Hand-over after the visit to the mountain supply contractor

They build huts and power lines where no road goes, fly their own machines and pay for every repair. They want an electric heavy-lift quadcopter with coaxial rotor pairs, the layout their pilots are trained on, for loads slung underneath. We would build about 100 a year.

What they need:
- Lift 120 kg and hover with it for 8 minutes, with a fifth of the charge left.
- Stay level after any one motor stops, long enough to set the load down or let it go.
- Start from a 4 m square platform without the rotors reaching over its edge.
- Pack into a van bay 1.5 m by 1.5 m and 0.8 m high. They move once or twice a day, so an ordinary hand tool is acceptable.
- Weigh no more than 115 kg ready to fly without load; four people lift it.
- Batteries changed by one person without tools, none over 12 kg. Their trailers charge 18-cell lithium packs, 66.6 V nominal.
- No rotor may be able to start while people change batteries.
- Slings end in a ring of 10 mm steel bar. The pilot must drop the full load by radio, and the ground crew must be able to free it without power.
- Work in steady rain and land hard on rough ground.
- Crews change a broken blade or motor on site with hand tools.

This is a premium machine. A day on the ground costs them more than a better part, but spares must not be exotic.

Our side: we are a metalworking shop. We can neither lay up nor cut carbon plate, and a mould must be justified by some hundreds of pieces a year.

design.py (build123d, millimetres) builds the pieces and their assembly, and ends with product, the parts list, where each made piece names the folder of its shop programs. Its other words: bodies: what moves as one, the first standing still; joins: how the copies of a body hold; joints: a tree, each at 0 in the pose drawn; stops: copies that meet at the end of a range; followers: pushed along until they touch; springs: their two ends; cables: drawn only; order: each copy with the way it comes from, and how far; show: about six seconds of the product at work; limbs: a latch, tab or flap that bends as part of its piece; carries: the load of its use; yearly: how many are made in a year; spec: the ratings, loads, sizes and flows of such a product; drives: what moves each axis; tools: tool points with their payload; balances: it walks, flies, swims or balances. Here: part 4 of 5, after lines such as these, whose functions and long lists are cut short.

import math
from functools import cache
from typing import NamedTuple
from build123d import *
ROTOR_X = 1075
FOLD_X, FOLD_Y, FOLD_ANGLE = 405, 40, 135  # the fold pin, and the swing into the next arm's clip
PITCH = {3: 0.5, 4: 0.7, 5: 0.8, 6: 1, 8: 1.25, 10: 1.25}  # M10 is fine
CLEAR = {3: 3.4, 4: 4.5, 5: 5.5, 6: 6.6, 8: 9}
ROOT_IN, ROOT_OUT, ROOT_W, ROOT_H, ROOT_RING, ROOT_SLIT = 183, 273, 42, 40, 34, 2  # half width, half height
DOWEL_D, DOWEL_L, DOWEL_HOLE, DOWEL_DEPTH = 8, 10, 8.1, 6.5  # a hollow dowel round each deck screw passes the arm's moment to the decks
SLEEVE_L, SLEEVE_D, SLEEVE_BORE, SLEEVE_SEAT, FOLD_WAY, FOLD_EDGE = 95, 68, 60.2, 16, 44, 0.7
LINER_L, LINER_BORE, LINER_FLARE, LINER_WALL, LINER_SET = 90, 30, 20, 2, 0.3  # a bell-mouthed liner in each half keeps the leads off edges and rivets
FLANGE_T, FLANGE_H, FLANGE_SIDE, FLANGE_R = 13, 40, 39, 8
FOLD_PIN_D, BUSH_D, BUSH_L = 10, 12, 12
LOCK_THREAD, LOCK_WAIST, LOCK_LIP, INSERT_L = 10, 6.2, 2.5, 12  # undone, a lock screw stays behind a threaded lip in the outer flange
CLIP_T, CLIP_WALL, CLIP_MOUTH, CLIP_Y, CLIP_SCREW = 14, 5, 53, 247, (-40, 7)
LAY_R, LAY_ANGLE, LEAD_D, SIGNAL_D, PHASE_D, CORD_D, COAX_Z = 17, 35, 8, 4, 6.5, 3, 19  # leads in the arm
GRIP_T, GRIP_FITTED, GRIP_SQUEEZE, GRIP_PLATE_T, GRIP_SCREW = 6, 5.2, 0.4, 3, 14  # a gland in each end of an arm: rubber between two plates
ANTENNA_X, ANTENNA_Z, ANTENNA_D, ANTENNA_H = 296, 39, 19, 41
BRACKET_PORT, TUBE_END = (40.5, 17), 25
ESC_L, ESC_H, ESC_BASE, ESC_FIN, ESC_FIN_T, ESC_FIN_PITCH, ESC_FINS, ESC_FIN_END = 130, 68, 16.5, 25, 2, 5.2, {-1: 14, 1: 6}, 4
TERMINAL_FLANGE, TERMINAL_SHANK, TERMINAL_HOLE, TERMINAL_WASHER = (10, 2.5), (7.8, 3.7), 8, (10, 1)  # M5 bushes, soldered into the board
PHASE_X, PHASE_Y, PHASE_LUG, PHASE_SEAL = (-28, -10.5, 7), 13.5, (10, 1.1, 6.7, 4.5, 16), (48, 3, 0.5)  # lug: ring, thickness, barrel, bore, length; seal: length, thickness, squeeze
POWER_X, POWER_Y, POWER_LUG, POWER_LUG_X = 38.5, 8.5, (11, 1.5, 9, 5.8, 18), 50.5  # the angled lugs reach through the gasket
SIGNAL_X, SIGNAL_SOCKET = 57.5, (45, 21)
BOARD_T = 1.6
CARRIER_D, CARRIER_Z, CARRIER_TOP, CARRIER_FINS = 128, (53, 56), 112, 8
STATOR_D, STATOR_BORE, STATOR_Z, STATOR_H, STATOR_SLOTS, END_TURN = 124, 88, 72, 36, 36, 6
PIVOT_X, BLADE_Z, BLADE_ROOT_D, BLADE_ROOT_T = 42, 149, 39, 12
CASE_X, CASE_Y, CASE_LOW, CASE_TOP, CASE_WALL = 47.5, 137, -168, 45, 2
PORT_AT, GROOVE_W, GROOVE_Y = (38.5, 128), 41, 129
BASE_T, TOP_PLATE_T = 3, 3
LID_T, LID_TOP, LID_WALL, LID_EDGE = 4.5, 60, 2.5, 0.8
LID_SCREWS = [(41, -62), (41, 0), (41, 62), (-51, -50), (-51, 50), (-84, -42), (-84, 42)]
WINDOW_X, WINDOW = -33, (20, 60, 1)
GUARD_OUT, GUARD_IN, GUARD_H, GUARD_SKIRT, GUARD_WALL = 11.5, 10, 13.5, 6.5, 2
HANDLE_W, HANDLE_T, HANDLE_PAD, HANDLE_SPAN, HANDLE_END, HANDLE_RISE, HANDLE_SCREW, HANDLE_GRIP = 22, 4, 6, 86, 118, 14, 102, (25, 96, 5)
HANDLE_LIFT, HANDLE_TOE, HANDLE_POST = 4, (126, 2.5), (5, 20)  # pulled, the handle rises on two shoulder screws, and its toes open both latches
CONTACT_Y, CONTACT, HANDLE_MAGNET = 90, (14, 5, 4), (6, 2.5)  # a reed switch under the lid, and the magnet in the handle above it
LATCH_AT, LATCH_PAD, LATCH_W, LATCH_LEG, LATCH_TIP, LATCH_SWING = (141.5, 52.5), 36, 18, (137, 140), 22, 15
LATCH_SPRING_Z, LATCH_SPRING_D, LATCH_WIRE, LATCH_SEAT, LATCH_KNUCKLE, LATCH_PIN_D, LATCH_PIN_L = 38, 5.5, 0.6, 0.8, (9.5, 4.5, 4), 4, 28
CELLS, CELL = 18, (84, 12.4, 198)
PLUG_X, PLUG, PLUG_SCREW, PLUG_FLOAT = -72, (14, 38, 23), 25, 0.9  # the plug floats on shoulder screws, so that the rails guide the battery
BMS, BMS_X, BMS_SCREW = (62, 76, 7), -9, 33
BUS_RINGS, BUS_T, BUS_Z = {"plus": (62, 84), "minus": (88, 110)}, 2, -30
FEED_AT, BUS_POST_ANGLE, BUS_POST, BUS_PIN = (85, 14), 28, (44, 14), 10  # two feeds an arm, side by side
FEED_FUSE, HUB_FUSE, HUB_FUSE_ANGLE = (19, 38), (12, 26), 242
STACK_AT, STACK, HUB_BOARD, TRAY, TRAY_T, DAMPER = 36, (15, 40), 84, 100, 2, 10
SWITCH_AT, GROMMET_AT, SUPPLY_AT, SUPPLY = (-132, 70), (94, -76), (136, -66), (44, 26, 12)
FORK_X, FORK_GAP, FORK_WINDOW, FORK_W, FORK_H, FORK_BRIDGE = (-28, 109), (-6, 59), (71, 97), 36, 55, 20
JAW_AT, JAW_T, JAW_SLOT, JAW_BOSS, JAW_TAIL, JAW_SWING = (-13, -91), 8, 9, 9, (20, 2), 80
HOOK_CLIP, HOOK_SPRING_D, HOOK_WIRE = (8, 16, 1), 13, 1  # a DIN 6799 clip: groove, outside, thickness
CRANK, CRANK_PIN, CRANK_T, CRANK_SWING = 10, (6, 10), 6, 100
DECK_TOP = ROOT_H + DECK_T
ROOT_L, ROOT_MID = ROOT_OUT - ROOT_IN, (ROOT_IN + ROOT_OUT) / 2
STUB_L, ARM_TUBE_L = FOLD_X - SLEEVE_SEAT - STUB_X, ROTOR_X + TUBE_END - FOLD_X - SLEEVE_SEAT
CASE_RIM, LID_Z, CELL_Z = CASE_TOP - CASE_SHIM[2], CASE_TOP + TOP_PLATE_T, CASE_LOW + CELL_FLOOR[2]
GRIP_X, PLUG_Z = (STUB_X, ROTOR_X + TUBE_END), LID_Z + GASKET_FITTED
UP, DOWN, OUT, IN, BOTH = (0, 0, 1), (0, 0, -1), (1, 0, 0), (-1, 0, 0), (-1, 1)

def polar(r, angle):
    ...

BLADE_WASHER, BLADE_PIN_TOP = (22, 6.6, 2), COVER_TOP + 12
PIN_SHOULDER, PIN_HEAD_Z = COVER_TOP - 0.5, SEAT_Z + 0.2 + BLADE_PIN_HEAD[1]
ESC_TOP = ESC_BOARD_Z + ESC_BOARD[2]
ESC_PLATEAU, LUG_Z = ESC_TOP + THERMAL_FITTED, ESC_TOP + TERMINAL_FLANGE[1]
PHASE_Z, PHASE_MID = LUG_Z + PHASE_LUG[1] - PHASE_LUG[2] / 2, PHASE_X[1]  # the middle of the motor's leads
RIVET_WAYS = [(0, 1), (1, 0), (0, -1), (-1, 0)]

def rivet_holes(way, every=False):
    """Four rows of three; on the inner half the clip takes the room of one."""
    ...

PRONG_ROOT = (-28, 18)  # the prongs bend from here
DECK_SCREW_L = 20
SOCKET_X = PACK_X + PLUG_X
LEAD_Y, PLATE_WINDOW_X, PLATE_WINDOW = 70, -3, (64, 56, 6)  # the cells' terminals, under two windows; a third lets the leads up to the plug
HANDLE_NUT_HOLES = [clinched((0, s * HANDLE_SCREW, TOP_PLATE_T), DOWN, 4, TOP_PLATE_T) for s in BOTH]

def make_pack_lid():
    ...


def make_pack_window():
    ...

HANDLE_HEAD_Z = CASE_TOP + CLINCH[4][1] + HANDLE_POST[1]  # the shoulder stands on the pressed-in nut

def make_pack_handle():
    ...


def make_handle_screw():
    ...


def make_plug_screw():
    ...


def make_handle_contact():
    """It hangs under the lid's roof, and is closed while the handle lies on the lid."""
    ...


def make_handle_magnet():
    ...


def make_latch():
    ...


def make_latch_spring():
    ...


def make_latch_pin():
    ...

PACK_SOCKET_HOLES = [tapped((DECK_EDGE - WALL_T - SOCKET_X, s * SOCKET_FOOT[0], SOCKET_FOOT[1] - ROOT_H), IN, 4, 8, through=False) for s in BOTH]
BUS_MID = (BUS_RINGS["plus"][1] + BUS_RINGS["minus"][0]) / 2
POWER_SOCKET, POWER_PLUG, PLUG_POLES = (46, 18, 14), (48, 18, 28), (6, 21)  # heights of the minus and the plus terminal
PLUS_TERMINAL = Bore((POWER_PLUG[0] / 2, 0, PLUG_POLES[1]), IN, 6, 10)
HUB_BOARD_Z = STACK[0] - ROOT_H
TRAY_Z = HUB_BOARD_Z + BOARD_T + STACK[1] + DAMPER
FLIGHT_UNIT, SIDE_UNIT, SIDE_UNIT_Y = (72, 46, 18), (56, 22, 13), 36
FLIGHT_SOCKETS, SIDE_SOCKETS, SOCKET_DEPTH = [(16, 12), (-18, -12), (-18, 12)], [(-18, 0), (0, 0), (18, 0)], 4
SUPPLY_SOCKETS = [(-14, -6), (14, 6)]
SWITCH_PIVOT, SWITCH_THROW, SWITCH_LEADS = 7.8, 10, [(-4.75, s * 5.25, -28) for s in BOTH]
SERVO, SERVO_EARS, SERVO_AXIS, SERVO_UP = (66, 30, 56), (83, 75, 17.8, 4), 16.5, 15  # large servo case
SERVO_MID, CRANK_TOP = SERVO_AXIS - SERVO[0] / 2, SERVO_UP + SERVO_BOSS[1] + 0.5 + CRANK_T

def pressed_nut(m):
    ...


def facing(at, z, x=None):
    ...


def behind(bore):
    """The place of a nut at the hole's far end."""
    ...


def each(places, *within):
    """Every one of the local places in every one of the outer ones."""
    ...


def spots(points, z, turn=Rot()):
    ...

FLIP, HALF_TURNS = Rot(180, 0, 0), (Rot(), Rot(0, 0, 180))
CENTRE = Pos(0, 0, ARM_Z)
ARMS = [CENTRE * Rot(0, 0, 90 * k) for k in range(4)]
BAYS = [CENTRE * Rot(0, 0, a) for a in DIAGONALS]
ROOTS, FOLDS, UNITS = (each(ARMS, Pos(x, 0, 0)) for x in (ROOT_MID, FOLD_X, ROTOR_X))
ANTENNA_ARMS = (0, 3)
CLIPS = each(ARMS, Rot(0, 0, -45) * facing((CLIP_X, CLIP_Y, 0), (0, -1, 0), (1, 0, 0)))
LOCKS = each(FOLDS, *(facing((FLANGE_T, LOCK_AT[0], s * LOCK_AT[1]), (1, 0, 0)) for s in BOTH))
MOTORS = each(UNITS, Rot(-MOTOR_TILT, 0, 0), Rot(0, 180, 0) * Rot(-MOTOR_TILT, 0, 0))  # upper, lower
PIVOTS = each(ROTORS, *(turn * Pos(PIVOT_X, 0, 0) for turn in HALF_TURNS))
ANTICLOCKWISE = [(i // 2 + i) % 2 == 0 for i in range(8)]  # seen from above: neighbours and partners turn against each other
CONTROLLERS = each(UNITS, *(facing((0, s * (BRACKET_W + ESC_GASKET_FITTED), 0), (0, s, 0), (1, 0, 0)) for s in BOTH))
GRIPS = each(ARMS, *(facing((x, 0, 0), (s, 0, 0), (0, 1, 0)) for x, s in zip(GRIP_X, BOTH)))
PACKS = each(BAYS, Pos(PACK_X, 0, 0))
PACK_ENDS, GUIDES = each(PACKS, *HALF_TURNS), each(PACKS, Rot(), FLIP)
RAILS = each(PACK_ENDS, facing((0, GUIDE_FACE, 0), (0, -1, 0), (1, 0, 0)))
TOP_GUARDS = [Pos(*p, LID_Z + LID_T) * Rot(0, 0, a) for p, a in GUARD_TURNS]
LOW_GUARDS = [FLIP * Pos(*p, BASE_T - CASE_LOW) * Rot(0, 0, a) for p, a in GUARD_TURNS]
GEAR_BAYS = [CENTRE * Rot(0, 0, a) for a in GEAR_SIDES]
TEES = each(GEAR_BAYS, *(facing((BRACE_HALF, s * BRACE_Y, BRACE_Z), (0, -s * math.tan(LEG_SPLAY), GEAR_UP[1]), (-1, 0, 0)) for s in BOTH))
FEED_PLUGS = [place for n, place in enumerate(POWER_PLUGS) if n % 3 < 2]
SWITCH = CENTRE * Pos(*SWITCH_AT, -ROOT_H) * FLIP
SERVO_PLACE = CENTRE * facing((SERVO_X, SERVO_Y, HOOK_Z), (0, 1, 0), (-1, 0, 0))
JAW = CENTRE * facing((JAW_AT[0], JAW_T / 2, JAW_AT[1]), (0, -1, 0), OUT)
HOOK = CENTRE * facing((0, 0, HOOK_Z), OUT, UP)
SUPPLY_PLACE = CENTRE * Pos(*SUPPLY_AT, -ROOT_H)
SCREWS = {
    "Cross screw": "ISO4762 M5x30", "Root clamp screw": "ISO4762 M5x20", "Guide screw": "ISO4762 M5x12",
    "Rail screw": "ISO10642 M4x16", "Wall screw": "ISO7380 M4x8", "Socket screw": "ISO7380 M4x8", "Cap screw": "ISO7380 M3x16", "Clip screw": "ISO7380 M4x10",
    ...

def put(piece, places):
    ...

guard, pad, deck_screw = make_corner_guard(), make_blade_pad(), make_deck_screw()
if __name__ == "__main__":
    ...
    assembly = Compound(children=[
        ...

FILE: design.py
        *put("Module screw", each(PACKS, *(Pos(BMS_X, s * BMS_SCREW, CASE_TOP - BOARD_T) * FLIP for s in BOTH))),  # Module screw
        *put(make_plug_screw(), each(PACKS, *(Pos(PLUG_X, s * PLUG_SCREW, LID_Z) for s in BOTH))),  # Plug screw
        *put(make_pack_lid(), each(PACKS, Pos(0, 0, LID_Z))),  # Pack lid
        *put("Lid screw", each(PACKS, *spots(LID_SCREWS, LID_Z + LID_T))),  # Lid screw
        *put(make_pack_window(), each(PACKS, Pos(WINDOW_X, 0, LID_TOP - WINDOW[2]))),  # Pack window
        *put(make_handle_contact(), each(PACKS, Pos(0, CONTACT_Y, LID_TOP - LID_WALL))),  # Handle contact
        *put(make_handle_magnet(), each(PACKS, Pos(0, CONTACT_Y, LID_TOP + 0.2))),  # Handle magnet
        *put(make_pack_handle(), each(PACKS, Pos(0, 0, LID_TOP))),  # Pack handle
        *put(make_handle_screw(), each(PACK_ENDS, Pos(0, HANDLE_SCREW, HANDLE_HEAD_Z - HANDLE_POST[1]))),  # Handle screw
        *put(pressed_nut(4), each(each(PACKS, Pos(0, 0, CASE_TOP)), *map(behind, HANDLE_NUT_HOLES))),  # Handle nut
        *put(guard, each(PACKS, *TOP_GUARDS, *LOW_GUARDS)),  # Corner guard
        *put("Top guard screw", each(each(PACKS, *TOP_GUARDS), Pos(0, 0, GUARD_WALL))),  # Top guard screw
        *put("Low guard screw", each(each(PACKS, *LOW_GUARDS), Pos(0, 0, GUARD_WALL))),  # Low guard screw
        *put(make_latch(), PACK_ENDS),  # Latch
        *put(make_latch_pin(), each(PACKS, *(facing((-LATCH_PIN_L / 2, s * LATCH_AT[0], LATCH_AT[1]), OUT) for s in (1, -1)))),  # Latch pin
        *put(make_latch_spring(), each(PACK_ENDS, facing((0, GROOVE_Y - LATCH_SEAT, LATCH_SPRING_Z), (0, 1, 0)))),  # Latch spring
    ])


# ======== The product ========
def some(piece, k, count=1):
    """The names of the k-th set of copies of a piece."""
    return [f"{piece}-{k * count + n + 1}" for n in range(count)]


def one(piece, k=0):
    return f"{piece}-{k + 1}"


def sets(k, counts):
    return [name for piece, count in counts.items() for name in some(piece, k, count)]


def at(place, *point):
    return [round(v, 3) for v in (place * Pos(*point)).position]


def way(place, *vector):
    return [round(v, 6) for v in ((place * Pos(*vector)).position - place.position).normalized()]


def blade_name(j):
    return one("Blade CCW" if ANTICLOCKWISE[j // 2] else "Blade CW", j // 4 * 2 + j % 2)


def made(name, material, finish, **more):
    return name, {"folder": name.lower().replace(" ", "_"), "material": material, "finish": finish, **more}


def bought(name, what, material=None, finish=None, grams=None, **more):
    return name, {"bought": what, **{key: v for key, v in (("material", material), ("finish", finish), ("grams", grams)) if v}, **more}


def thread(male, d, start, end, pitch=None):
    return {"male": male, "d": d, "pitch": pitch or PITCH[d], "from": list(start), "to": list(end)}


BLACK, GREY, WHITE, CARBON = "#232325 anodised", "#353537 anodised", "#e9e9ea paint", "#2b2b2d plastic"
A6061, A6063, A7075, A5052 = "aluminium 6061-T6", "aluminium 6063-T6", "aluminium 7075-T6", "aluminium 5052-H32"
SERVO_NAME = "hobby servo large 160 g, digital, 180 deg, 7.4 V, 6 N m, with aluminium horn"
SWITCH_NAME = "sealed toggle switch IP67 with locking lever, M12 bush, on-off, 2 poles, gold contacts, with potted leads"
BLADE_NAME = "folding propeller blade for 56 inch, carbon-epoxy laminate with unidirectional plies round the eye, {}, 500 N a pair at 2600 rpm"
POWER_NAME = "keyed power connector 2 x 10 mm, 200 A, 400 A for 10 s, with solder pins and screw terminals"
MOTOR_NAME = "frameless outrunner motor 131 x 36: wound stator and magnet ring, 36 slots, 42 poles, 45 rpm/V, 24 N m, 75 V 12 kW peak"
PIECES = dict([
    made("Bottom plate", A6061, BLACK), made("Top deck", A6061, BLACK),
    made("Root block", A6061, BLACK), made("Guide bracket", A6061, BLACK),
    made("Guide rail", "acetal (POM)", "black plastic"), made("Key rail", "acetal (POM)", "black plastic"), made("Bay wall", A5052, BLACK),
    made("Socket gasket", "foam", "black foam"), made("Cap gasket", "foam", "black foam"), made("Cap", "PETG", "#e0262a plastic"),
    made("Gear frame", A6061, BLACK), made("Leg socket", A6061, BLACK), made("Gear brace", A6061, BLACK),
    made("Brace clamp left", "PA12", "black plastic"), made("Brace clamp right", "PA12", "black plastic"),
    made("Bus post", "acetal (POM)", "white plastic"), made("Plus bus", "copper", "red paint"), made("Minus bus", "copper", "black paint"), made("Hub board", "FR4", "green plastic"),
    made("Avionics tray", A5052, BLACK), made("Load cross", A7075, BLACK), made("Hook fork", A7075, BLACK), made("Hook jaw", A7075, BLACK), made("Hook pin", "stainless steel 420", "stainless steel"),
    made("Hook spring", "stainless steel 304", "stainless steel"), made("Servo bracket", A5052, BLACK),
    made("Inner fold", A7075, BLACK), made("Outer fold", A7075, BLACK), made("Antenna saddle", A6061, BLACK), made("Cable grip", "rubber EPDM", "black rubber"),
    made("Grip cap", A6061, BLACK), made("Grip plate", A6061, BLACK), made("Arm clip", "PA12", "black plastic"), made("Fold liner", "ABS", "black plastic"),
    made("Fold pin", "stainless steel 420", "blackened steel"), made("Drive bracket", A6061, GREY), made("End plate", A5052, GREY), made("End cover", "PA6-GF30", "#353537 plastic"),
    made("Controller housing", A6063, GREY), made("Controller board", "FR4", "green plastic"), made("Controller gasket", "rubber EPDM", "black rubber"),
    made("Phase seal", "rubber EPDM", "black rubber"), made("Thermal pad", "silicone", "grey rubber"), made("Back pad", "silicone", "grey rubber"),  # ceramic-filled sheet, 3 W/m K, insulating
    made("Terminal bush", "copper", "tin"), made("Motor plate", A6061, BLACK), made("Stator carrier", A6061, BLACK),
    made("Rotor shaft", "stainless steel 420", "stainless steel"), made("Rotor bell", A6061, GREY), made("Rotor can", "mild steel S235", "#353537 paint"), made("Fan lid", A5052, GREY),
    made("Hub seat", A7075, BLACK), made("Hub cover", A7075, BLACK), made("Blade pin", "alloy steel 42CrMo4", "blackened steel", threads=[thread(True, 6, (0, 0, PIN_SHOULDER + 2), (0, 0, BLADE_PIN_TOP))]),
    made("Blade pad", "acetal (POM)", "black plastic"),
    made("Pack base", A5052, WHITE), made("Pack side", A6063, WHITE), made("Pack panel", A6063, WHITE), made("Cell pad", "foam", "black foam"), made("Cell floor", "foam", "black foam"),
    made("Cell end plate", A5052, "aluminium"), made("Pack top plate", A5052, WHITE),
    made("Panel seal", "foam", "white foam"), made("Case gasket", "foam", "white foam"), made("Lid gasket", "foam", "black foam"),  # closed cells
    made("Pack lid", "ASA", "#f4f4f4 plastic"), made("Pack window", "acrylic", "#262628 plastic"), made("Pack handle", A6061, BLACK), made("Corner guard", "PA6", "black plastic"),
    made("Latch", A6061, BLACK), made("Latch spring", "stainless steel 304", "stainless steel"),
    *(bought(name, size, finish="blackened steel") for name, size in SCREWS.items()),
    *(bought(f"Blade {hand}", BLADE_NAME.format(turn), "carbon fibre", CARBON, 300) for hand, turn in (("CCW", "anticlockwise"), ("CW", "clockwise"))),
    bought("Gear nut", "CLINCH M6"), bought("Wall nut", "CLINCH M4"), bought("Handle nut", "CLINCH M4"), bought("Cap nut", "CLINCH M3"), bought("Jaw nut", "ISO7040 M6"),
    bought("Dowel", f"hollow dowel {DOWEL_D} x {CLEAR[5]} x {DOWEL_L}, hardened", "stainless steel", "stainless steel", 2),
    *(bought(name, f"flanged button head screw ISO 7380-2 M5 x {DECK_SCREW_L}, 10.9", "steel", "blackened steel", 4.4, threads=[thread(True, 5, (0, 0, 0), (0, 0, -DECK_SCREW_L))])
      for name in ("Deck screw", "Floor screw")),
    bought("Lock screw", f"captive socket screw M8 x {FLANGE_T + LOCK_THREAD} with waisted shank, thread {LOCK_THREAD} long, 12.9", "steel", "blackened steel", 13,
           threads=[thread(True, 8, (0, 0, -FLANGE_T - 0.9), (0, 0, -FLANGE_T - LOCK_THREAD))]),
    bought("Lock insert", f"screw-locking thread insert M8 in M10 x 1.25, {INSERT_L} long, stainless", "stainless steel", "stainless steel", 2.6,
           threads=[thread(male, m, (0, 0, 0), (0, 0, INSERT_L)) for male, m in ((True, 10), (False, 8))]),
    bought("Handle screw", "low head shoulder screw 5 x 20, M4, stainless", "stainless steel", "blackened steel", 4.6, threads=[thread(True, 4, (0, 0, 0), (0, 0, -6))]),
    bought("Plug screw", "low head shoulder screw 4 x 3, M3, stainless", "stainless steel", "stainless steel", 1.1, threads=[thread(True, 3, (0, 0, 0), (0, 0, -TOP_PLATE_T))]),
    bought("Terminal screw", "button head screw M5 x 8 with captive conical washer, stainless", "stainless steel", "stainless steel", 2.7,
           threads=[thread(True, 5, (0, 0, 0), (0, 0, TERMINAL_WASHER[1] - 8))]),
    bought("Phase lug", "crimp cable lug DIN 46234 5-10, for M5 and 10 mm2", "copper", "tin", 2.3),
    bought("Supply lug", "tubular cable lug, angled 90 deg, for M5 and 16 mm2, with adhesive shrink sleeve", "copper", "tin", 6),
    bought("Board spacer", "aluminium round spacer M3 x 4, plain, outside 6", "aluminium", "aluminium", 0.2),
    bought("Case shim", "shim ring 4 x 8 x 1, stainless, DIN 988", "stainless steel", "stainless steel", 0.3),
    bought("Pack vent", "self-adhesive vent 10 mm, IP67, membrane on a polyester ring", "polyester", "white plastic", 0.05),
    bought("Tube plug", "ribbed end plug for tube 25 x 3", "polyethylene", "black plastic", 2.6),  # its ribs are 20 across, and are drawn as the tube bends them
    bought("Blade nut", "ISO7040 M6", finish="blackened steel"), bought("Tee screw", "TAPPING 4.2x16", finish="blackened steel"), bought("Tray nut", "ISO10511 M4"),
    bought("Latch pin", f"grooved pin ISO 8741 {LATCH_PIN_D} x {LATCH_PIN_L}, stainless", "stainless steel", "stainless steel", 2.8),
    bought("Bearing outer ring", "BEARING 6004"), bought("Bearing inner ring", "BEARING 6004"),
    bought("Stub tube", f"roll-wrapped carbon fibre tube 60 x 54, cut to {STUB_L}", "carbon fibre", CARBON, 166),
    bought("Arm tube", f"roll-wrapped carbon fibre tube 60 x 54, cut to {ARM_TUBE_L}", "carbon fibre", CARBON, 563),
    bought("Rivet", "blind rivet 4 x 12, dome, blackened stainless A2, grip 6.5 to 8.5", "stainless steel", "#58585a paint", 1.5, set=True),  # aluminium would corrode in carbon
    bought("Fold circlip", "shaft circlip DIN 471 10 x 1, groove 9.6 x 1.1", "spring steel", "blackened spring steel", 0.4, flexible=True),
    bought("Shaft circlip", "shaft circlip DIN 471 20 x 1.2, groove 19 x 1.3", "spring steel", "blackened spring steel", 1.3, flexible=True),
    bought("Fold bush", "flanged composite bush 10 x 12 x 12, flange 18", "mild steel strip with sintered bronze and PTFE lining", "tin-plated steel", 4.2),
    bought("Shaft shim", "shim ring 20 x 28 x 1, steel, DIN 988", "steel", "bright steel", 2.4),
    bought("Thrust ring", "support ring 30 x 42 x 2, steel, DIN 988", "steel", "bright steel", 10.4),
    bought("Wave washer", "wave spring washer for bearing 6004, 41.6 x 35 x 0.5, 75 N", "spring steel", "blackened spring steel", 1.6, flexible=True),  # 3.5 high when free
    bought("Blade sleeve", "wrought bronze bush 12 x 16 x 12", "phosphor bronze", "bronze", 9.3),
    bought("Blade washer", "large washer ISO 7094 6.6 x 22 x 2", "steel", "blackened steel", 5.4),
    bought("Stator", MOTOR_NAME, "electrical steel and copper", "copper", 1600),
    bought("Magnet ring", MOTOR_NAME, "neodymium", "nickel", 300),
    bought("Cell stack", "lithium pouch cell stack 18S 30 Ah, 66.6 V, 10 C, with thermistors, in insulating shrink wrap", "lithium polymer", "aluminium", 8100),
    bought("Pack manager", "battery protection and management module 18S 300 A, with main switch, precharge, two-channel enable input, CAN, thermistor inputs and gauge", "FR4", "green plastic", 90),
    bought("Handle contact", "moulded reed switch 14 x 5 x 4 with leads, normally open, closes by 4 mT, opens at 2 mT", "PA66", "black plastic", 1),
    bought("Handle magnet", "ferrite disc magnet 6 x 2.5, magnetised across, 0.22 T", "ferrite", "black", 0.35),  # its poles lie along the reed switch
    bought("Pack plug", "blind-mate battery plug 300 A, floating, potted, 2 poles and 6 signal pins", "PA66", "black plastic", 45),
    bought("Pack socket", "blind-mate battery socket 300 A, touch-proof and drained, 2 poles and 6 signal pins", "PA66", "black plastic", 60,
           threads=[thread(False, 4, b.at, Vector(b.at) + Vector(b.along) * b.tap_depth) for b in PACK_SOCKET_HOLES]),
    bought("Power socket", POWER_NAME, "PA66 and brass", "#e8a21a plastic", 28),
    bought("Power plug", POWER_NAME, "PA66 and brass", "#e8a21a plastic", 36, threads=[thread(False, 6, PLUS_TERMINAL.at, Vector(PLUS_TERMINAL.at) - Vector(PLUS_TERMINAL.depth, 0, 0))]),
    bought("Feed fuse", "stud fuse 160 A 100 V DC, breaks 10 kA, M6, insulated", "ceramic and copper", "white plastic", 30, threads=[thread(True, 6, (0, 0, 0), (0, 0, -8))]),
    bought("Hub fuse", "fuse holder with solder pin and fuse 5 A 125 V DC, breaks 10 kA", "PA66 and brass", "black plastic", 6),
    bought("Servo supply", "potted step-down converter 40 to 80 V in, 7.4 V 8 A out, with the servo's pulse led through", "aluminium", "black paint", 30),
    bought("Board standoff", "hexagon standoff M4 x 15, 7 across flats, brass", "brass", "brass", 3.8, threads=[thread(False, 4, (0, 0, 0), (0, 0, STACK[0]))]),
    bought("Tray standoff", "brass hexagon pillar M4 x 40, stud 8, tapped 11 deep", "brass", "brass", 14.4,
           threads=[thread(True, 4, (0, 0, -1), (0, 0, -8)), thread(False, 4, (0, 0, STACK[1]), (0, 0, STACK[1] - 11))]),
    bought("Tray damper", "rubber buffer mount 10 x 10 M4, two studs 10 mm", "zinc steel", "black", 3.7,
           threads=[thread(True, 4, (0, 0, 0), (0, 0, -10)), thread(True, 4, (0, 0, DAMPER), (0, 0, DAMPER + 10))]),
    bought("Flight controller", "flight controller 5 V 3 W with inertial sensors, barometer, compass and two CAN ports", "aluminium", "aluminium", 90),
    bought("Satellite receiver", "dual-antenna RTK satellite receiver 5 V 1 W", "aluminium", "black paint", 30),
    bought("Radio", "control and telemetry radio 12 V 4 W with two antenna sockets", "ABS", "black plastic", 28),
    bought("Radio antenna", "rubber dipole antenna 2.4 GHz 13 x 110, M8 stud", "TPU", "black plastic", 16, threads=[thread(True, 8, (0, 0, 0), (0, 0, -7))]),
    bought("Antenna", "helical satellite antenna 19 x 41, M8 stud", "PC", "black plastic", 16, threads=[thread(True, 8, (0, 0, 0), (0, 0, -7))]),
    bought("Arming switch", SWITCH_NAME, "thermoset plastic", "black plastic", 24, threads=[thread(True, 12, (0, 0, 0.5), (0, 0, 12), 1)]),
    bought("Arming lever", SWITCH_NAME, "brass", "chrome", 5.5),
    bought("Switch nut", "panel nut M12 x 1, 14 across flats", "brass", "nickel", 1.2, threads=[thread(False, 12, (0, 0, 0), (0, 0, 2.5), 1)]),
    bought("Grommet", "rubber grommet 8 x 5 x 4", "rubber", "black rubber", 0.5),
    bought("Servo case", SERVO_NAME, "PA6-GF30", "black plastic", 154),
    bought("Servo crank", SERVO_NAME, "aluminium", "red paint", 6, threads=[thread(False, CRANK_PIN[0], (CRANK, 0, CRANK_TOP), (CRANK, 0, CRANK_TOP - CRANK_T))]),
    bought("Crank pin", "headless screw with shank ISO 2342 M6 x 16, stainless", "stainless steel", "stainless steel", 3.4, threads=[thread(True, CRANK_PIN[0], (0, 0, 0), (0, 0, -CRANK_T))]),
    bought("Hook bush", "wrapped composite bush 10 x 12 x 12", "mild steel strip with sintered bronze and PTFE lining", "tin-plated steel", 3.1),
    bought("Hook clip", f"DIN6799 {HOOK_CLIP[0]}")])

INNER_RIVETS, RIVETS = len(rivet_holes(-1)), len(rivet_holes(-1) + rivet_holes(1))
ARM_SET = {"Outer fold": 1, "Fold bush": 2, "Arm tube": 1, "Drive bracket": 1, "Bracket clamp screw": 3, "Bracket pin screw": 1, "End plate": 1, "End plate screw": 4, "End cover": 1, "End cover screw": 4,
           "Controller housing": 2, "Controller screw": 8, "Controller board": 2, "Controller gasket": 2, "Phase seal": 4, "Thermal pad": 4, "Back pad": 4, "Board spacer": 8, "Board screw": 8,
           "Terminal bush": 10, "Phase lug": 6, "Supply lug": 4, "Terminal screw": 10,
           "Motor plate": 2, "Plate screw": 12, "Stator carrier": 2, "Motor screw": 8, "Stator": 2, "Bearing outer ring": 4, "Thrust ring": 2, "Wave washer": 2}
GRIP_SET = {"Cable grip": 1, "Grip cap": 1, "Grip plate": 1, "Grip screw": 2}
ROTOR_SET = {"Rotor bell": 1, "Rotor shaft": 1, "Bearing inner ring": 2, "Shaft shim": 1, "Shaft circlip": 1, "Rotor can": 1, "Magnet ring": 1, "Fan lid": 1, "Hub seat": 1, "Hub screw": 4,
             "Blade pin": 2, "Blade pad": 4, "Hub cover": 1, "Blade washer": 2, "Blade nut": 2}
PACK_SET = {"Pack base": 1, "Pack side": 2, "Pack panel": 2, "Panel screw": 16, "Cell floor": 1, "Cell stack": 1, "Cell pad": 2, "Cell end plate": 2, "Pack top plate": 1, "Pack manager": 1,
            "Pack plug": 1, "Module screw": 2, "Plug screw": 2, "Pack lid": 1, "Lid screw": 7, "Pack window": 1, "Handle contact": 1, "Handle screw": 2, "Handle nut": 2,
            "Corner guard": 8, "Top guard screw": 4, "Low guard screw": 4, "Latch pin": 2, "Latch spring": 2, "Panel seal": 4, "Case gasket": 1, "Case shim": 4, "Lid gasket": 1, "Pack vent": 1}
ARM_NAMES = ["right", "rear", "left", "front"]
ROTOR_NAMES = [f"{arm} {level} rotor" for arm in ARM_NAMES for level in ("upper", "lower")]
BLADE_NAMES = [f"{rotor[:-6]} blade {n}" for rotor in ROTOR_NAMES for n in (1, 2)]
BODIES = {
    "frame": ["Bottom plate-1"],
    **{f"{arm} arm": sets(k, ARM_SET) + some("Rivet", k, RIVETS)[INNER_RIVETS:] + sets(2 * k + 1, GRIP_SET) + [one("Fold liner", 2 * k + 1)] for k, arm in enumerate(ARM_NAMES)},
    **{f"lock screw {j + 1}": [one("Lock screw", j)] for j in range(8)},
    **{rotor: sets(i, ROTOR_SET) for i, rotor in enumerate(ROTOR_NAMES)},
    **{blade: [blade_name(j), one("Blade sleeve", j)] for j, blade in enumerate(BLADE_NAMES)},
    **{f"battery {k + 1}": sets(k, PACK_SET) for k in range(4)},
    **{f"handle {k + 1}": [one("Pack handle", k), one("Handle magnet", k)] for k in range(4)},
    **{f"latch {j + 1}": [one("Latch", j)] for j in range(8)},
    "crank": ["Servo crank-1", "Crank pin-1"], "hook pin": ["Hook pin-1", "Hook clip-1"], "jaw": ["Hook jaw-1"],
    "arming lever": ["Arming lever-1"]}

# Every screw without a lock nut or a locking insert goes in with thread-locking compound, which is not listed
JOINS = [
    *(join for k in range(4) for join in (
        [one("Root block", k), one("Stub tube", k), "clamp"], [one("Inner fold", k), one("Stub tube", k), "glue"], [one("Outer fold", k), one("Arm tube", k), "glue"],
        [one("Drive bracket", k), one("Arm tube", k), "clamp"], *([bush, one("Outer fold", k), "press"] for bush in some("Fold bush", k, 2)),
        *([one("Cell floor", k), one(piece, k), "glue"] for piece in ("Cell stack", "Pack base")), [one("Pack vent", k), one("Pack base", k), "glue"],
        *([one("Pack base", k), wall, "glue"] for wall in sets(k, {"Pack side": 2, "Pack panel": 2})), [one("Case gasket", k), one("Pack top plate", k), "glue"],
        *([seal, one("Pack side", j), "glue"] for j in (2 * k, 2 * k + 1) for seal in some("Panel seal", j, 2)), [one("Lid gasket", k), one("Pack top plate", k), "glue"],
        *([one("Cable grip", 2 * k + n), one(tube, k), "press"] for n, tube in enumerate(("Stub tube", "Arm tube"))),
        *([one("Cell pad", j), piece, "glue"] for j in (2 * k, 2 * k + 1) for piece in (one("Cell stack", k), one("Cell end plate", j))),
        *([one("Fold liner", 2 * k + n), one(half, k), "glue"] for n, half in enumerate(("Inner fold", "Outer fold"))), [one("Socket gasket", k), "Top deck-1", "glue"],
        *([nut, one("Bay wall", k), "press"] for nut in some("Wall nut", k, 4)), *([nut, one("Pack top plate", k), "press"] for nut in some("Handle nut", k, 2)),
        [one("Cap nut", k), "Top deck-1", "press"], [one("Tube plug", k), one("Gear frame", k // 2), "press"], *([pin, one("Root block", k), "glue"] for pin in some("Dowel", k, 8)),
        [one("Handle contact", k), one("Pack lid", k), "glue"], [one("Handle magnet", k), one("Pack handle", k), "glue"],
        [one("Pack window", k), one("Pack lid", k), "glue"], *([pin, one("Pack lid", k), "press"] for pin in some("Latch pin", k, 2)),
        *([one("Brace clamp left", k), tube, "clamp"] for tube in (one("Gear frame", k // 2), one("Gear brace", k // 2 if k % 2 else 1 - k // 2))))),
    *(join for i in range(8) for join in (
        *([seal, one(base, i), "glue"] for seal, base in zip(some("Phase seal", i, 2), ("Controller gasket", "Controller housing"))),
        *([pad, one("Controller housing", i), "glue"] for pad in some("Thermal pad", i, 2)), *([pad, one("Drive bracket", i // 2), "glue"] for pad in some("Back pad", i, 2)),
        [one("Controller gasket", i), one("Drive bracket", i // 2), "glue"], *([bush, one("Controller board", i), "solder"] for bush in some("Terminal bush", i, 5)),
        [one("Bearing outer ring", 2 * i + i % 2), one("Stator carrier", i), "glue"],  # the loaded ring is kept from creeping by retaining compound
        [one("Stator", i), one("Stator carrier", i), "glue"], [one("Rotor shaft", i), one("Rotor bell", i), "press"], [one("Rotor can", i), one("Rotor bell", i), "glue"],
        [one("Magnet ring", i), one("Rotor can", i), "glue"], *([r, one("Rotor shaft", i), "press"] for r in some("Bearing inner ring", i, 2)), *([pin, one("Hub seat", i), "press"] for pin in some("Blade pin", i, 2)))),
    *([nut, one("Bay wall", 2 * g + 1), "press"] for g in range(2) for nut in some("Gear nut", g, 4)),
    *([one("Blade sleeve", j), blade_name(j), "glue"] for j in range(16)),
    *([one("Antenna saddle", n), one("Stub tube", k), "glue"] for n, k in enumerate(ANTENNA_ARMS)),
    *([socket, bus, "solder"] for socket in some("Power socket", 0, 12) for bus in ("Plus bus-1", "Minus bus-1")),
    ["Hub fuse-1", "Plus bus-1", "solder"], *([bush, "Hook fork-1", "press"] for bush in some("Hook bush", 0, 2)), ["Servo supply-1", "Bottom plate-1", "glue"],
    *([unit, "Avionics tray-1", "glue"] for unit in ("Flight controller-1", "Satellite receiver-1", "Radio-1"))]  # by double-sided foam tape

BLADE_FOLD, ROTOR_PARK, PACK_LIFT, HOOK_STROKE, CLIP_SPREAD = 90, 25, 250, 12, 5.5
LOCK_TURNS = 360 * (LOCK_THREAD + 0.25) / PITCH[8]


def parked(k):
    """Both propellers of an arm folded back along it, and turned a little away from the batteries."""
    return {name: value for i in (2 * k, 2 * k + 1) for name, value in (
        (ROTOR_NAMES[i], ROTOR_PARK * (-1 if i % 2 else 1)), *((BLADE_NAMES[2 * i + n], BLADE_FOLD * (1 if n == i % 2 else -1)) for n in (0, 1)))}


def unlocked(k):
    return {f"lock screw {2 * k + n}": LOCK_TURNS for n in (1, 2)}


def hinge(name, on, moves, place, point, axis, **more):
    return {"name": name, "type": "hinge", "on": on, "moves": moves, "at": at(place, *point), "axis": way(place, *axis), **more}


JOINTS = [
    *(hinge(f"{arm} fold", "frame", f"{arm} arm", FOLDS[k], (0, FOLD_Y, 0), UP, range=[0, FOLD_ANGLE], holds_by=[one("Lock screw", 2 * k), one("Outer fold", k)],
            after={**{name: v for n in range(4) for name, v in (unlocked(n) | parked(n)).items()},  # all arms go to 90 first, so that it stays on its feet
                   **{f"{ARM_NAMES[(k + n) % 4]} fold": angle for n, angle in ((3, 90), (2, 90), (1, FOLD_ANGLE - 10))}}) for k, arm in enumerate(ARM_NAMES)),
    *({**hinge(f"lock screw {j + 1}", "frame", f"lock screw {j + 1}", place, (0, 0, 0), UP, range=[0, LOCK_TURNS]), "type": "screw", "pitch": PITCH[8], "comes_out": True} for j, place in enumerate(LOCKS)),
    *(hinge(rotor, f"{ARM_NAMES[i // 2]} arm", rotor, MOTORS[i], (0, 0, STATOR_Z), UP) for i, rotor in enumerate(ROTOR_NAMES)),
    *(hinge(blade, ROTOR_NAMES[j // 2], blade, PIVOTS[j], (0, 0, BLADE_Z), UP, range=[-BLADE_FOLD, BLADE_FOLD], holds_by=[one("Blade pad", 2 * j), blade_name(j)]) for j, blade in enumerate(BLADE_NAMES)),
    *({"name": f"battery {k + 1}", "type": "slide", "on": "frame", "moves": f"battery {k + 1}", "at": at(place, 0, 0, 0), "axis": list(UP), "range": [0, PACK_LIFT], "comes_out": True,
       "after": {f"handle {k + 1}": HANDLE_LIFT}, "holds_by": "hand"} for k, place in enumerate(PACKS)),
    *({"name": f"handle {k + 1}", "type": "slide", "on": f"battery {k + 1}", "moves": f"handle {k + 1}", "at": at(place, 0, 0, LID_TOP), "axis": list(UP), "range": [0, HANDLE_LIFT],
       "holds_by": "hand"} for k, place in enumerate(PACKS)),
    *(hinge(f"latch {j + 1}", f"battery {j // 2 + 1}", f"latch {j + 1}", place, (0, *LATCH_AT), (-1, 0, 0), range=[0, LATCH_SWING]) for j, place in enumerate(PACK_ENDS)),
    hinge("release", "frame", "crank", SERVO_PLACE, (0, 0, SERVO_UP), UP, range=[0, CRANK_SWING]),
    {"name": "hook pin", "type": "slide", "on": "frame", "moves": "hook pin", "at": at(HOOK, 0, 0, sum(FORK_WINDOW) / 2), "axis": list(OUT), "range": [0, HOOK_STROKE]},
    hinge("jaw", "frame", "jaw", JAW, (0, 0, JAW_T / 2), DOWN, range=[0, JAW_SWING], after={"release": CRANK_SWING}, holds_by="load"),
    hinge("arming", "frame", "arming lever", SWITCH, (0, 0, SWITCH_PIVOT), (0, 1, 0), range=[0, 2 * SWITCH_THROW], holds_by=["Arming switch-1", "Arming lever-1"])]

PRONGS = [(f"{ARM_NAMES[k]} clip {level}", k, s) for k in range(4) for level, s in (("upper", 1), ("lower", -1))]
LIMBS = [{"name": name, "of": one("Arm clip", k), "box": [[-40, min(s * PRONG_ROOT[1], s * 45), -CLIP_T], [40, max(s * PRONG_ROOT[1], s * 45), CLIP_T]],
          "at": at(CLIPS[k], PRONG_ROOT[0], s * PRONG_ROOT[1], 0), "axis": way(CLIPS[k], 0, 0, s), "range": [0, CLIP_SPREAD]} for name, k, s in PRONGS]
FOLLOWERS = [
    *({"joint": name, "between": [name, one("Arm tube", (k - 1) % 4)], "toward": -1} for name, k, _ in PRONGS),
    *({"joint": f"latch {j + 1}", "between": [one("Latch", j), one("Pack handle", j // 2)], "toward": -1} for j in range(8)),
    {"joint": "hook pin", "between": ["Hook pin-1", "Crank pin-1"], "toward": -1}]

def step(names, place=None, *vector, travel=30, **more):
    """One step of the order: what comes, from which side of a place, and how far."""
    names = [names] if isinstance(names, str) else names
    return {"put": names, **({"from": way(place, *vector), "travel": travel} if place else {}), **more}


def riveted(k, side):
    names = some("Rivet", k, RIVETS)
    rows = list(zip(names[:INNER_RIVETS] if side < 0 else names[INNER_RIVETS:], rivet_holes(side)))
    return [step([name for name, b in rows if b.along == (0, -y, -z)], FOLDS[k], 0, y, z, travel=15) for y, z in RIVET_WAYS]


def root_steps(k):
    arm, guides = ARMS[k], (2 * k + 1, (2 * k - 2) % 8)
    stub = [step(one("Inner fold", k)), step(some("Lock insert", k, 2), arm, *OUT, travel=15), step(one("Stub tube", k), arm, -1, 0, 0, travel=85), *riveted(k, -1),
            step(one("Fold liner", 2 * k), arm, *OUT, travel=LINER_L + 15), step(one("Arm clip", k), arm, 0, -1, 0), step(some("Clip screw", k, 2), arm, 0, -1, 0, travel=12)]
    root = [step(one("Root block", k)), step(f"@stub {k + 1}", arm, 1, 0, 0, travel=95), step(some("Root clamp screw", k, 2), arm, *UP, travel=50),
            step(one("Root pin screw", k), arm, 0, -1, 0, travel=18), *(step(some("Dowel", 2 * k + n, 4), arm, 0, 0, s, travel=10) for n, s in enumerate(BOTH))]
    for g, side in zip(guides, (1, -1)):
        root += [step(one("Guide bracket", g), arm, 0, side, 0), step(some("Guide screw", g, 2), arm, 0, side, 0, travel=14),
                 step(one("Guide rail" if g % 2 else "Key rail", g // 2), RAILS[g], *UP), step(some("Rail screw", g, 2), RAILS[g], *UP, travel=18)]
    if k in ANTENNA_ARMS:
        root += [step(one(piece, ANTENNA_ARMS.index(k)), arm, *UP) for piece in ("Antenna saddle", "Antenna")]
    return [{"group": f"stub {k + 1}", "steps": stub}, {"group": f"root {k + 1}", "steps": root}]


def motor_steps(i):
    m, bearings = MOTORS[i], list(zip(some("Bearing outer ring", i, 2), some("Bearing inner ring", i, 2)))
    low, high = [one("Thrust ring", i), one("Wave washer", i)][::-1 if i % 2 else 1]
    # Each bearing is pressed on by its inner ring, and its outer ring slides into the carrier.
    bell = [step(one("Rotor bell", i)), step(one("Rotor shaft", i), m, *UP, travel=88), step(list(bearings[1]), m, *DOWN, travel=70),
            step(one("Rotor can", i), m, *DOWN, travel=20), step(one("Magnet ring", i), m, *DOWN, travel=60)]
    motor = [step(one("Stator carrier", i)), step(high, m, *UP, travel=16), step(one("Stator", i), m, *UP, travel=50), step(f"@bell {i + 1}", m, *UP, travel=73),
             step(low, m, *DOWN, travel=25), step(list(bearings[0]), m, *DOWN, travel=22), step(one("Shaft shim", i), m, *DOWN, travel=10), step(one("Shaft circlip", i), m, *DOWN, travel=10),
             step(one("Motor plate", i), m, *DOWN, travel=10), step(some("Motor screw", i, 4), m, *DOWN, travel=18)]
    return [{"group": f"{name} {i + 1}", "steps": steps} for name, steps in (("bell", bell), ("motor", motor))]


def controller_groups(i):
    c = CONTROLLERS[i]
    board = [step(one("Controller board", i)), step(some("Terminal bush", i, 5), c, *UP, travel=10)]
    lid = [step(one("Controller housing", i)), step([*some("Thermal pad", i, 2), one("Phase seal", 2 * i + 1)], c, *DOWN)]
    return [{"group": f"board {i + 1}", "steps": board}, {"group": f"housing {i + 1}", "steps": lid}]


def controller_steps(i):
    """Everything comes square to the bracket's side, where a straight driver reaches every screw."""
    return [step(names, CONTROLLERS[i], *UP) for names in (
        one("Controller gasket", i), [*sets(i, {"Board spacer": 4, "Back pad": 2}), one("Phase seal", 2 * i)], f"@board {i + 1}", some("Board screw", i, 4),
        sets(i, {"Phase lug": 3, "Supply lug": 2}), some("Terminal screw", i, 5), f"@housing {i + 1}", some("Controller screw", i, 4))]


def grip_group(j):
    """Its screws are only started; they are drawn tight once it sits in the tube."""
    return {"group": f"grip {j + 1}", "steps": [step(one("Grip plate", j)), *(step(names, GRIPS[j], *UP) for names in (one("Cable grip", j), one("Grip cap", j), some("Grip screw", j, 2)))]}


def arm_steps(k):
    """The harness is drawn in through the bracket, bare ends first, with its lugs and the outer grip on it; the inner grip and the plugs follow in the frame."""
    u, pair = UNITS[k], (2 * k, 2 * k + 1)
    arm = [step(one("Outer fold", k)), *(step(bush, u, 0, 0, s, travel=30) for bush, s in zip(some("Fold bush", k, 2), (1, -1))), step(one("Arm tube", k), u, 1, 0, 0, travel=85), *riveted(k, 1),
           step(one("Fold liner", 2 * k + 1), u, *IN, travel=LINER_L + 15), step(one("End plate", k), u, *OUT, travel=100),
           step(one("Drive bracket", k), u, *OUT, travel=100), step(some("Bracket clamp screw", k, 3), u, 0, -1, 0, travel=65), step(one("Bracket pin screw", k), u, *DOWN, travel=12),
           step(some("End plate screw", k, 4), u, *IN, travel=12), step(f"@grip {2 * k + 2}", u, *OUT, travel=55)]
    for i in pair:
        arm += [step(f"@motor {i + 1}", u, 1, 0, 0, travel=140), *(step(some("Plate screw", 2 * i + n, 3), MOTORS[i], 0, s, 0, travel=14) for n, s in enumerate(BOTH))]
    arm += [*(s for i in pair for s in controller_steps(i)), step(one("End cover", k), u, 1, 0, 0), step(some("End cover screw", k, 4), u, 1, 0, 0, travel=14)]
    return [*(g for i in pair for g in (*motor_steps(i), *controller_groups(i), grip_group(i))), {"group": f"arm {k + 1}", "steps": arm},
            step(f"@arm {k + 1}", u, 1, 0, 0, travel=30), step(one("Fold pin", k), u, *UP, travel=90), step(one("Fold circlip", k), u, *DOWN, travel=10),
            step(some("Lock screw", k, 2), u, *OUT, travel=SLEEVE_L + 30), step(f"@grip {2 * k + 1}", u, *IN, travel=18)]


def propeller_steps(i):
    m, pads, blades = MOTORS[i], some("Blade pad", i, 4), (2 * i, 2 * i + 1)
    return [{"group": f"hub {i + 1}", "steps": [step(one("Hub seat", i)), step(some("Blade pin", i, 2), m, *DOWN, travel=45)]},
            *({"group": f"blade {j + 1}", "steps": [step(blade_name(j)), step(one("Blade sleeve", j), m, *UP, travel=14)]} for j in blades),
            step(one("Fan lid", i), m, *UP), step(f"@hub {i + 1}", m, *UP), step(some("Hub screw", i, 4), m, *UP, travel=35), step(pads[::2], m, *UP, travel=35),
            *(step(f"@blade {j + 1}", m, *UP, travel=60) for j in blades), step(pads[1::2], m, *UP), step(one("Hub cover", i), m, *UP),
            step(some("Blade washer", i, 2), m, *UP), step(some("Blade nut", i, 2), m, *UP)]


def pack_steps(k):
    p, ends, guards = PACKS[k], (2 * k, 2 * k + 1), some("Corner guard", k, 8)
    cells = [step(one("Cell stack", k)), *(step(one(piece, j), PACK_ENDS[j], 0, 1, 0) for j in ends for piece in ("Cell pad", "Cell end plate"))]
    sides = [{"group": f"side {j + 1}", "steps": [step(one("Pack side", j)), step(some("Panel seal", j, 2), PACK_ENDS[j], 0, -1, 0)]} for j in ends]
    pack = [step(one("Pack base", k)), *(step(piece, p, *UP) for piece in (one("Cell floor", k), one("Pack vent", k), f"@cells {k + 1}")),
            *(step(one("Pack panel", j), PACK_ENDS[j], *OUT) for j in ends), *(step(f"@side {j + 1}", PACK_ENDS[j], 0, 1, 0) for j in ends),
            *(step(some("Panel screw", j, 8), PACK_ENDS[j], *OUT, travel=14) for j in ends), step(guards[4:], p, *DOWN), step(some("Low guard screw", k, 4), p, *DOWN),
            *(step(names, p, *UP) for names in (some("Case shim", k, 4), f"@top plate {k + 1}", one("Lid gasket", k), one("Pack plug", k), some("Plug screw", k, 2))),
            step(f"@lid {k + 1}", p, *UP), step(some("Lid screw", k, 7) + [one("Pack window", k)], p, *UP),
            *(step(one("Latch spring", j), PACK_ENDS[j], 0, 1, 0) for j in ends),
            step(guards[:4], p, *UP), step(f"@handle {k + 1}", p, *UP), step(some("Top guard screw", k, 4) + some("Handle screw", k, 2), p, *UP, travel=35)]
    plate = [step(one("Pack top plate", k)), step(some("Handle nut", k, 2), p, *DOWN, travel=5),
             *(step(names, p, *DOWN) for names in (one("Case gasket", k), one("Pack manager", k), some("Module screw", k, 2)))]
    lid = [step(one("Pack lid", k)), step(one("Handle contact", k), p, *DOWN)]
    handle = [step(one("Pack handle", k)), step(one("Handle magnet", k), p, *DOWN, travel=10)]
    return [{"group": f"cells {k + 1}", "steps": cells}, {"group": f"top plate {k + 1}", "steps": plate}, *sides,
            {"group": f"lid {k + 1}", "steps": lid}, {"group": f"handle {k + 1}", "steps": handle}, {"group": f"battery {k + 1}", "steps": pack},
            step(f"@battery {k + 1}", p, *UP, travel=PACK_LIFT),
            *(s for j in ends for s in (step(one("Latch", j), p, *UP, travel=50, turn={"at": at(PACK_ENDS[j], 0, *LATCH_AT), "axis": way(PACK_ENDS[j], *IN), "angle": LATCH_SWING}),
                                        step(one("Latch pin", j), p, *OUT, travel=80)))]


def above(names, travel=30):
    return step(names, CENTRE, *UP, travel=travel)


def below(names, travel=30):
    return step(names, CENTRE, *DOWN, travel=travel)


def tee_half(k, side):
    return step(one("Brace clamp left" if side > 0 else "Brace clamp right", k), TEES[k], 0, side, 0)


def wall_steps(k):
    nuts, gear = some("Wall nut", k, 4), some("Gear nut", k // 2, 4) * (k % 2)
    pressed = [step(names, path=[[0, 0, 3 * s], [30 * v for v in way(BAYS[k], *IN)]]) for names, s in ((nuts[::2], -1), (nuts[1::2] + gear, 1))]
    socket = [step(one("Pack socket", k), BAYS[k], *IN), step(some("Socket screw", k, 2), BAYS[k], *OUT, travel=12)]
    return [{"group": f"wall {k + 1}", "steps": [step(one("Bay wall", k)), *pressed, *socket]}, step(f"@wall {k + 1}", BAYS[k], *UP, travel=85)]


WALL_SCREWS = some("Wall screw", 0, 16)
ORDER = [
    step("Bottom plate-1"), above(some("Bus post", 0, 4) + some("Board standoff", 0, 4)), below(some("Post screw", 0, 4) + some("Stack screw", 0, 4)),
    *(g for k in range(4) for g in root_steps(k)), *(above(f"@root {k + 1}") for k in range(4)), below(some("Floor screw", 0, 8)),
    *(s for k in range(4) for s in wall_steps(k)), below(WALL_SCREWS[1::2]),
    {"group": "servo", "steps": [step("Servo bracket-1"), step(["Servo case-1", "Servo crank-1"], SERVO_PLACE, *UP, travel=45), step([*some("Servo screw", 0, 4), "Crank pin-1"], SERVO_PLACE, *UP)]},
    {"group": "fork", "steps": [step("Hook fork-1"), step("Hook bush-1", path=[[-BUSH_L - 1, 0, 0], [0, 0, -30]]), step("Hook bush-2", CENTRE, *OUT, travel=15),
                                below("Hook jaw-1", 40), step("Jaw bolt-1", CENTRE, 0, 1, 0, travel=48), step("Jaw nut-1", CENTRE, 0, -1, 0),
                                below("Hook spring-1"), step("Hook pin-1", CENTRE, *OUT, travel=65), below("Hook clip-1")]},
    {"group": "release", "steps": [
        step("Load cross-1"), below("@fork"), above(some("Fork screw", 0, 4)), step("@servo", CENTRE, 0, -1, 0, travel=60), below(some("Servo bracket screw", 0, 2), 60)]},
    below("@release"), below(some("Cross screw", 0, 8)),
    *(s for g in range(2) for s in (
        {"group": f"gear {g + 1}", "steps": [step(one("Gear frame", g)), *(step(one("Leg socket", 2 * g + n), GEAR_BAYS[g], 0, -side, 0, travel=72) for n, side in enumerate(BOTH)),
                                             *(step(one("Tube plug", 2 * g + n), GEAR_BAYS[g], 0, -side, 0, travel=15) for n, side in enumerate(BOTH))]},
        below(f"@gear {g + 1}"), below(some("Gear bolt", g, 4), 55))),
    *(tee_half(k, 1 - 2 * (k % 2)) for k in range(4)),
    *(step(one("Gear brace", g), TEES[2 * g + 1], 0, 1, 0) for g in range(2)),
    *(s for k in range(4) for s in (tee_half(k, 2 * (k % 2) - 1), step(some("Tee screw", k, 3), TEES[k], 0, 1, 0))),
    {"group": "buses", "steps": [step("Plus bus-1"), above([*some("Power socket", 0, 12), "Hub fuse-1"]), below("Minus bus-1")]},
    above("@buses", 80), above(some("Bus screw", 0, 8)), above(["Arming switch-1", "Arming lever-1"], 40), below("Switch nut-1"), below(["Grommet-1", *some("Radio antenna", 0, 2)]), above("Servo supply-1"),
    *(s for k in range(4) for s in arm_steps(k)),  # the frame is wired from above while it is open
    *({"group": f"feed {n + 1}", "steps": [step(one("Power plug", n + n // 2)), step(one("Feed fuse", n), place, *OUT, travel=10)]} for n, place in enumerate(FEED_PLUGS)),
    *(above(f"@feed {n + 1}") for n in range(8)), above(some("Power plug", 0, 12)[2::3]),
    above("Hub board-1"), above(some("Tray standoff", 0, 4)), above(some("Tray damper", 0, 4)), above("Avionics tray-1"), above(some("Tray nut", 0, 4)),
    above(["Flight controller-1", "Satellite receiver-1", "Radio-1"]),
    {"group": "deck", "steps": [step("Top deck-1"), below(some("Cap nut", 0, 4)), above(some("Socket gasket", 0, 4))]},
    above("@deck", 60), above(some("Deck screw", 0, 16) + WALL_SCREWS[::2]), above("Cap gasket-1"), above("Cap-1"), above(some("Cap screw", 0, 4)),
    *(s for i in range(8) for s in propeller_steps(i)), *(s for k in range(4) for s in pack_steps(k))]

# Rails
#   66.6 V (75.6 V full), 600 A in hover, 1200 A for seconds: four cell stacks in parallel. Each goes by flat straps to its pack manager (main switch, protection
#     and precharge), on to its plug and socket, and by two 25 mm2 leads and a keyed plug to the buses.
#   5.4 V 1 A, twice, joined by diodes, and 12 V 1 A: three separately fused converters on the hub board, fed by two 0.75 mm2 leads from a 5 A fuse on the plus bus.
#   7.4 V 8 A: the servo supply, behind a fuse of its own on the hub board. It feeds nothing else.
#   The body sheds and drains rain but isn't sealed; the buses are powder-coated, the boards lacquered, and the controllers and batteries shut by gaskets.
# Loads
#   Eight motors, 75 A in hover, 150 A peak: each by three 10 mm2 phase leads from its own controller board, which has two 16 mm2 leads and a 160 A fuse at the bus.
#     All five end in crimped lugs, screwed at 2.5 N m to the board's M5 copper bushes.
#     There is no brake and no encoder: the controller finds the rotor's angle from the phase currents and voltages, and derates by a thermistor.
#   Controller boards: CAN and the arm line by a shielded lead each, behind resistors of its own.
#   Pack managers: a balance and thermistor ribbon to the cells; CAN and both switch loops through the socket to the hub board.
#   Flight controller: 5 V, 12 V and CAN from the hub board; it feeds the radio and the satellite receiver, each with a coaxial lead to each of two antennas.
#   Release servo: 7.4 V and its pulse from the servo supply, through the grommet.
# Stops
#   Arming switch: the master switch, off while batteries go in or out. Each pole closes a loop of its own, by its own lead, which the pack managers feed with 5 mA.
#     One loop also runs through the contacts under all four handles, one after the other.
#     The main switches close only when all four batteries are home and both loops then close at the same moment, which only the master switch can do.
#     Both loops open cut the buses under any load;
#     one open loop cuts them under 20 A, and is otherwise only reported, so that no single break or leak ends a flight.
#   Arm line: the pilot raises it by radio, from outside the rotors, and drops it before anyone goes near; each motor beeps while its controller is armed.
#     Without its 2 mA a controller's gate drivers have no supply. Once they have, the processor holds that on until the pilot's stop or its signal timeout,
#     so that a broken or earthed line bars the next start but stops no motor in flight. Each board reports its gate supply by CAN.
RED, DARK = "red rubber", "black rubber"
HUB_TOP, HUB_PORT, HUB_PORT_PITCH, HUB_PORT_PAIR = HUB_BOARD_Z + BOARD_T, 36, 20, 4.5  # three places for sockets on each side of the hub board
POLE_Z = [BUS_Z + BUS_T + POWER_SOCKET[2] + z for z in PLUG_POLES]
LAY_X, LAY_TURNS = (FOLD_X + SLEEVE_L + 40, ROTOR_X - 80), 4  # coiled in the arm, the leads give 165 of slack; the fold takes 130
BRAID_D, BRAID_X = 25, (FOLD_X - LINER_L - 5, FOLD_X - 20, FOLD_X + 20, FOLD_X + LINER_L + 5)  # a braided sleeve round them at the fold, which a shock cord draws back
TWIST_X, TWIST_Y, TWIST_R = -32, 14, 8.3  # the lower motor's controller stands the other way up: its leads make half a turn round each other before the grip
PHASE_EXITS = [[(-28.75, -49.8), (-10.5, -54.5), (7, -54.5)], [(28.75, 49.8), (10.5, 52), (-7, 52)]]  # in the windows of the upper and the lower carrier


def lead(d, finish, *legs):
    """A cable; each leg is a body, a place on it, and points with their directions."""
    return {"d": d, "finish": finish, "through": [[body, at(place, *p), way(place, *v)] for body, place, *points in legs for p, v in points]}


def along_arm(k, angle, bundled):
    """From the root block to the end of the coil, at this angle round the tube's axis, and at this radius in the braid."""
    steps, rise = 4 * LAY_TURNS, (LAY_X[1] - LAY_X[0]) / (2 * math.pi * LAY_TURNS)
    coil = [((LAY_X[0] + (LAY_X[1] - LAY_X[0]) * n / steps, *polar(LAY_R, angle + 90 * n)), (rise, *polar(LAY_R * (0 < n < steps), angle + 90 * n + 90))) for n in range(steps + 1)]
    inner, outer = ([((x, *polar(bundled, angle)), OUT) for x in half] for half in (BRAID_X[:2], BRAID_X[2:]))
    return (("frame", ARMS[k], *(((x, *polar(LAY_R, angle)), OUT) for x in (ROOT_IN, ROOT_MID)), *inner),
            (f"{ARM_NAMES[k]} arm", ARMS[k], *outer, *coil))


def arm_leads(k):
    arm, unit, plug_end = f"{ARM_NAMES[k]} arm", UNITS[k], FEED_AT[0] + POWER_PLUG[0] / 2
    leads = [lead(BRAID_D, "black fabric", *((body, ARMS[k], *(((x, 0, 0), OUT) for x in half)) for body, half in (("frame", BRAID_X[:2]), (arm, BRAID_X[2:])))),
             lead(CORD_D, "white rubber", (arm, ARMS[k], *(((x, 0, 0), OUT) for x in (BRAID_X[3], GRIP_X[1] + GRIP_PLATE_T))))]
    grip, barrel = (TUBE_END - GRIP_FITTED - GRIP_PLATE_T, POWER_LUG_X - 3 * LEAD_D), LUG_Z + POWER_LUG[1] - POWER_LUG[4]
    for i, side, exits in zip((2 * k, 2 * k + 1), BOTH, PHASE_EXITS):
        y, board, lower = side * FEED_AT[1], CONTROLLERS[i], side > 0
        for pole, z, colour in zip(BOTH, POLE_Z, (DARK, RED)):
            angle = pole * (90 - side * (90 - LAY_ANGLE))
            leads.append(lead(LEAD_D, colour, ("frame", ARMS[k], ((plug_end + FEED_FUSE[1] * (pole > 0), y, z), OUT)), *along_arm(k, angle, 7),
                              (arm, unit, *[((TWIST_X, TWIST_Y + pole * TWIST_R, 0), (3, 0, -pole))] * lower, *(((x, *polar(LAY_R, -side * angle)), OUT) for x in grip)),
                              (arm, board, ((POWER_LUG_X, pole * POWER_Y, barrel), UP))))
        leads.append(lead(SIGNAL_D, DARK, ("frame", ARMS[k], ((HUB_PORT, side * 2.2, HUB_TOP), UP), *(((x, side * 2.2, -2), OUT) for x in (HUB_PORT + 20, plug_end + FEED_FUSE[1]))),
                          *along_arm(k, 90 - 90 * side, 10.2),
                          (arm, unit, *[((TWIST_X, TWIST_Y, 0), OUT)] * lower, *(((x, side * LAY_R, 0), OUT) for x in (grip[0], SIGNAL_X - 3 * SIGNAL_D)),
                           ((SIGNAL_X, side * (LAY_R + 3 * SIGNAL_D), 0), (0, side, 0))), (arm, board, ((SIGNAL_X, 0, 1), UP))))
        leads.append(lead(2, DARK, (arm, board, ((SIGNAL_X, 0, 1), UP), ((SIGNAL_X, 7, LUG_Z), (0, 1, 0)), ((SIGNAL_X, 13, LUG_Z), (0, 1, 0)),  # its cores, to their latching plug
                                    ((SIGNAL_SOCKET[0] + 2.5, SIGNAL_SOCKET[1], ESC_TOP + 2), IN))))
        leads += [lead(PHASE_D, DARK, (arm, MOTORS[i], *(((*at, z), DOWN) for z in (STATOR_Z - END_TURN, CARRIER_Z[0]))),
                       (arm, board, *(((x, edge, PHASE_Z), (0, -1, 0)) for edge in (ESC_H / 2, PHASE_Y + PHASE_LUG[4])))) for x, at in zip(PHASE_X, exits)]
    return leads


def pack_leads(k):
    pack, body, z, face = PACKS[k], f"battery {k + 1}", LID_Z + 4, SOCKET_X - PLUG[0] / 2 - 4
    cells, shield = CELL_Z + CELL[2], CASE_TOP - BMS[2]
    leads = [lead(1.5, "white rubber", (body, pack, ((BMS_X, 0, cells + 4), UP), ((BMS_X, 0, shield), UP))),
             lead(1.5, DARK, (body, pack, ((-CONTACT[0] / 2, CONTACT_Y, LID_TOP - LID_WALL - CONTACT[2] / 2), IN),  # from the handle's contact, beside the scoop
                              ((-28, 70, z), (0, -1, 0)), ((-28, 34, z), (0, -1, 0)), ((-28, 20, CASE_TOP), DOWN)))]
    for s, colour, pole in zip(BOTH, (DARK, RED), POLE_Z):
        leads += [lead(2, colour, (body, pack, *(((0, s * y, shield + 1), (0, -s, 0)) for y in (LEAD_Y - 7, BMS_SCREW - 6)))),
                  lead(10, colour, ("frame", BAYS[k], ((face, s * 8, 15), IN), ((BUS_MID + POWER_PLUG[0] / 2, 0, pole), IN)))]
    leads += [lead(2, colour, (body, pack, ((-28, y, CASE_TOP), UP), ((-36, y, z), IN), ((PLUG_X + PLUG[0] / 2, y, z), IN))) for y, colour in ((-11, DARK), (0, "white rubber"), (11, RED))]
    return leads + [lead(3, DARK, ("frame", BAYS[k], ((face, -14, 30), IN), ((85, -16, 19), IN)), ("frame", ARMS[k], ((HUB_PORT, HUB_PORT_PITCH, -8), DOWN), ((HUB_PORT, HUB_PORT_PITCH, HUB_TOP), DOWN)))]


def spare_port(k, shift=0):
    return "frame", ARMS[k], ((HUB_PORT, shift - HUB_PORT_PITCH, HUB_TOP), UP)


def module_port(size, y, socket):
    return (socket[0], y + socket[1], TRAY_Z + TRAY_T + size[2] - SOCKET_DEPTH), DOWN


def supply_port(n):
    return "frame", SUPPLY_PLACE, ((*SUPPLY_SOCKETS[n], SUPPLY[2] - SOCKET_DEPTH), UP if n else DOWN)


def radio_coax(socket, aerial, *points):
    return lead(2, DARK, ("frame", CENTRE, (module_port(SIDE_UNIT, SIDE_UNIT_Y, socket)[0], UP), *points, ((*aerial, -10), DOWN), ((*aerial, 7 - DECK_TOP), DOWN)))


def coax(k, *points):
    return lead(2, DARK, ("frame", ARMS[k], ((ANTENNA_X, 0, ANTENNA_Z - 7), DOWN), ((ANTENNA_X - 9, 0, COAX_Z), IN),
                          *(((x, 0, 0), IN) for x in (ROOT_MID, ROOT_IN)), ((ROOT_IN - 40, 0, COAX_Z), IN), ((72, 0, 21), IN)), ("frame", CENTRE, *points))
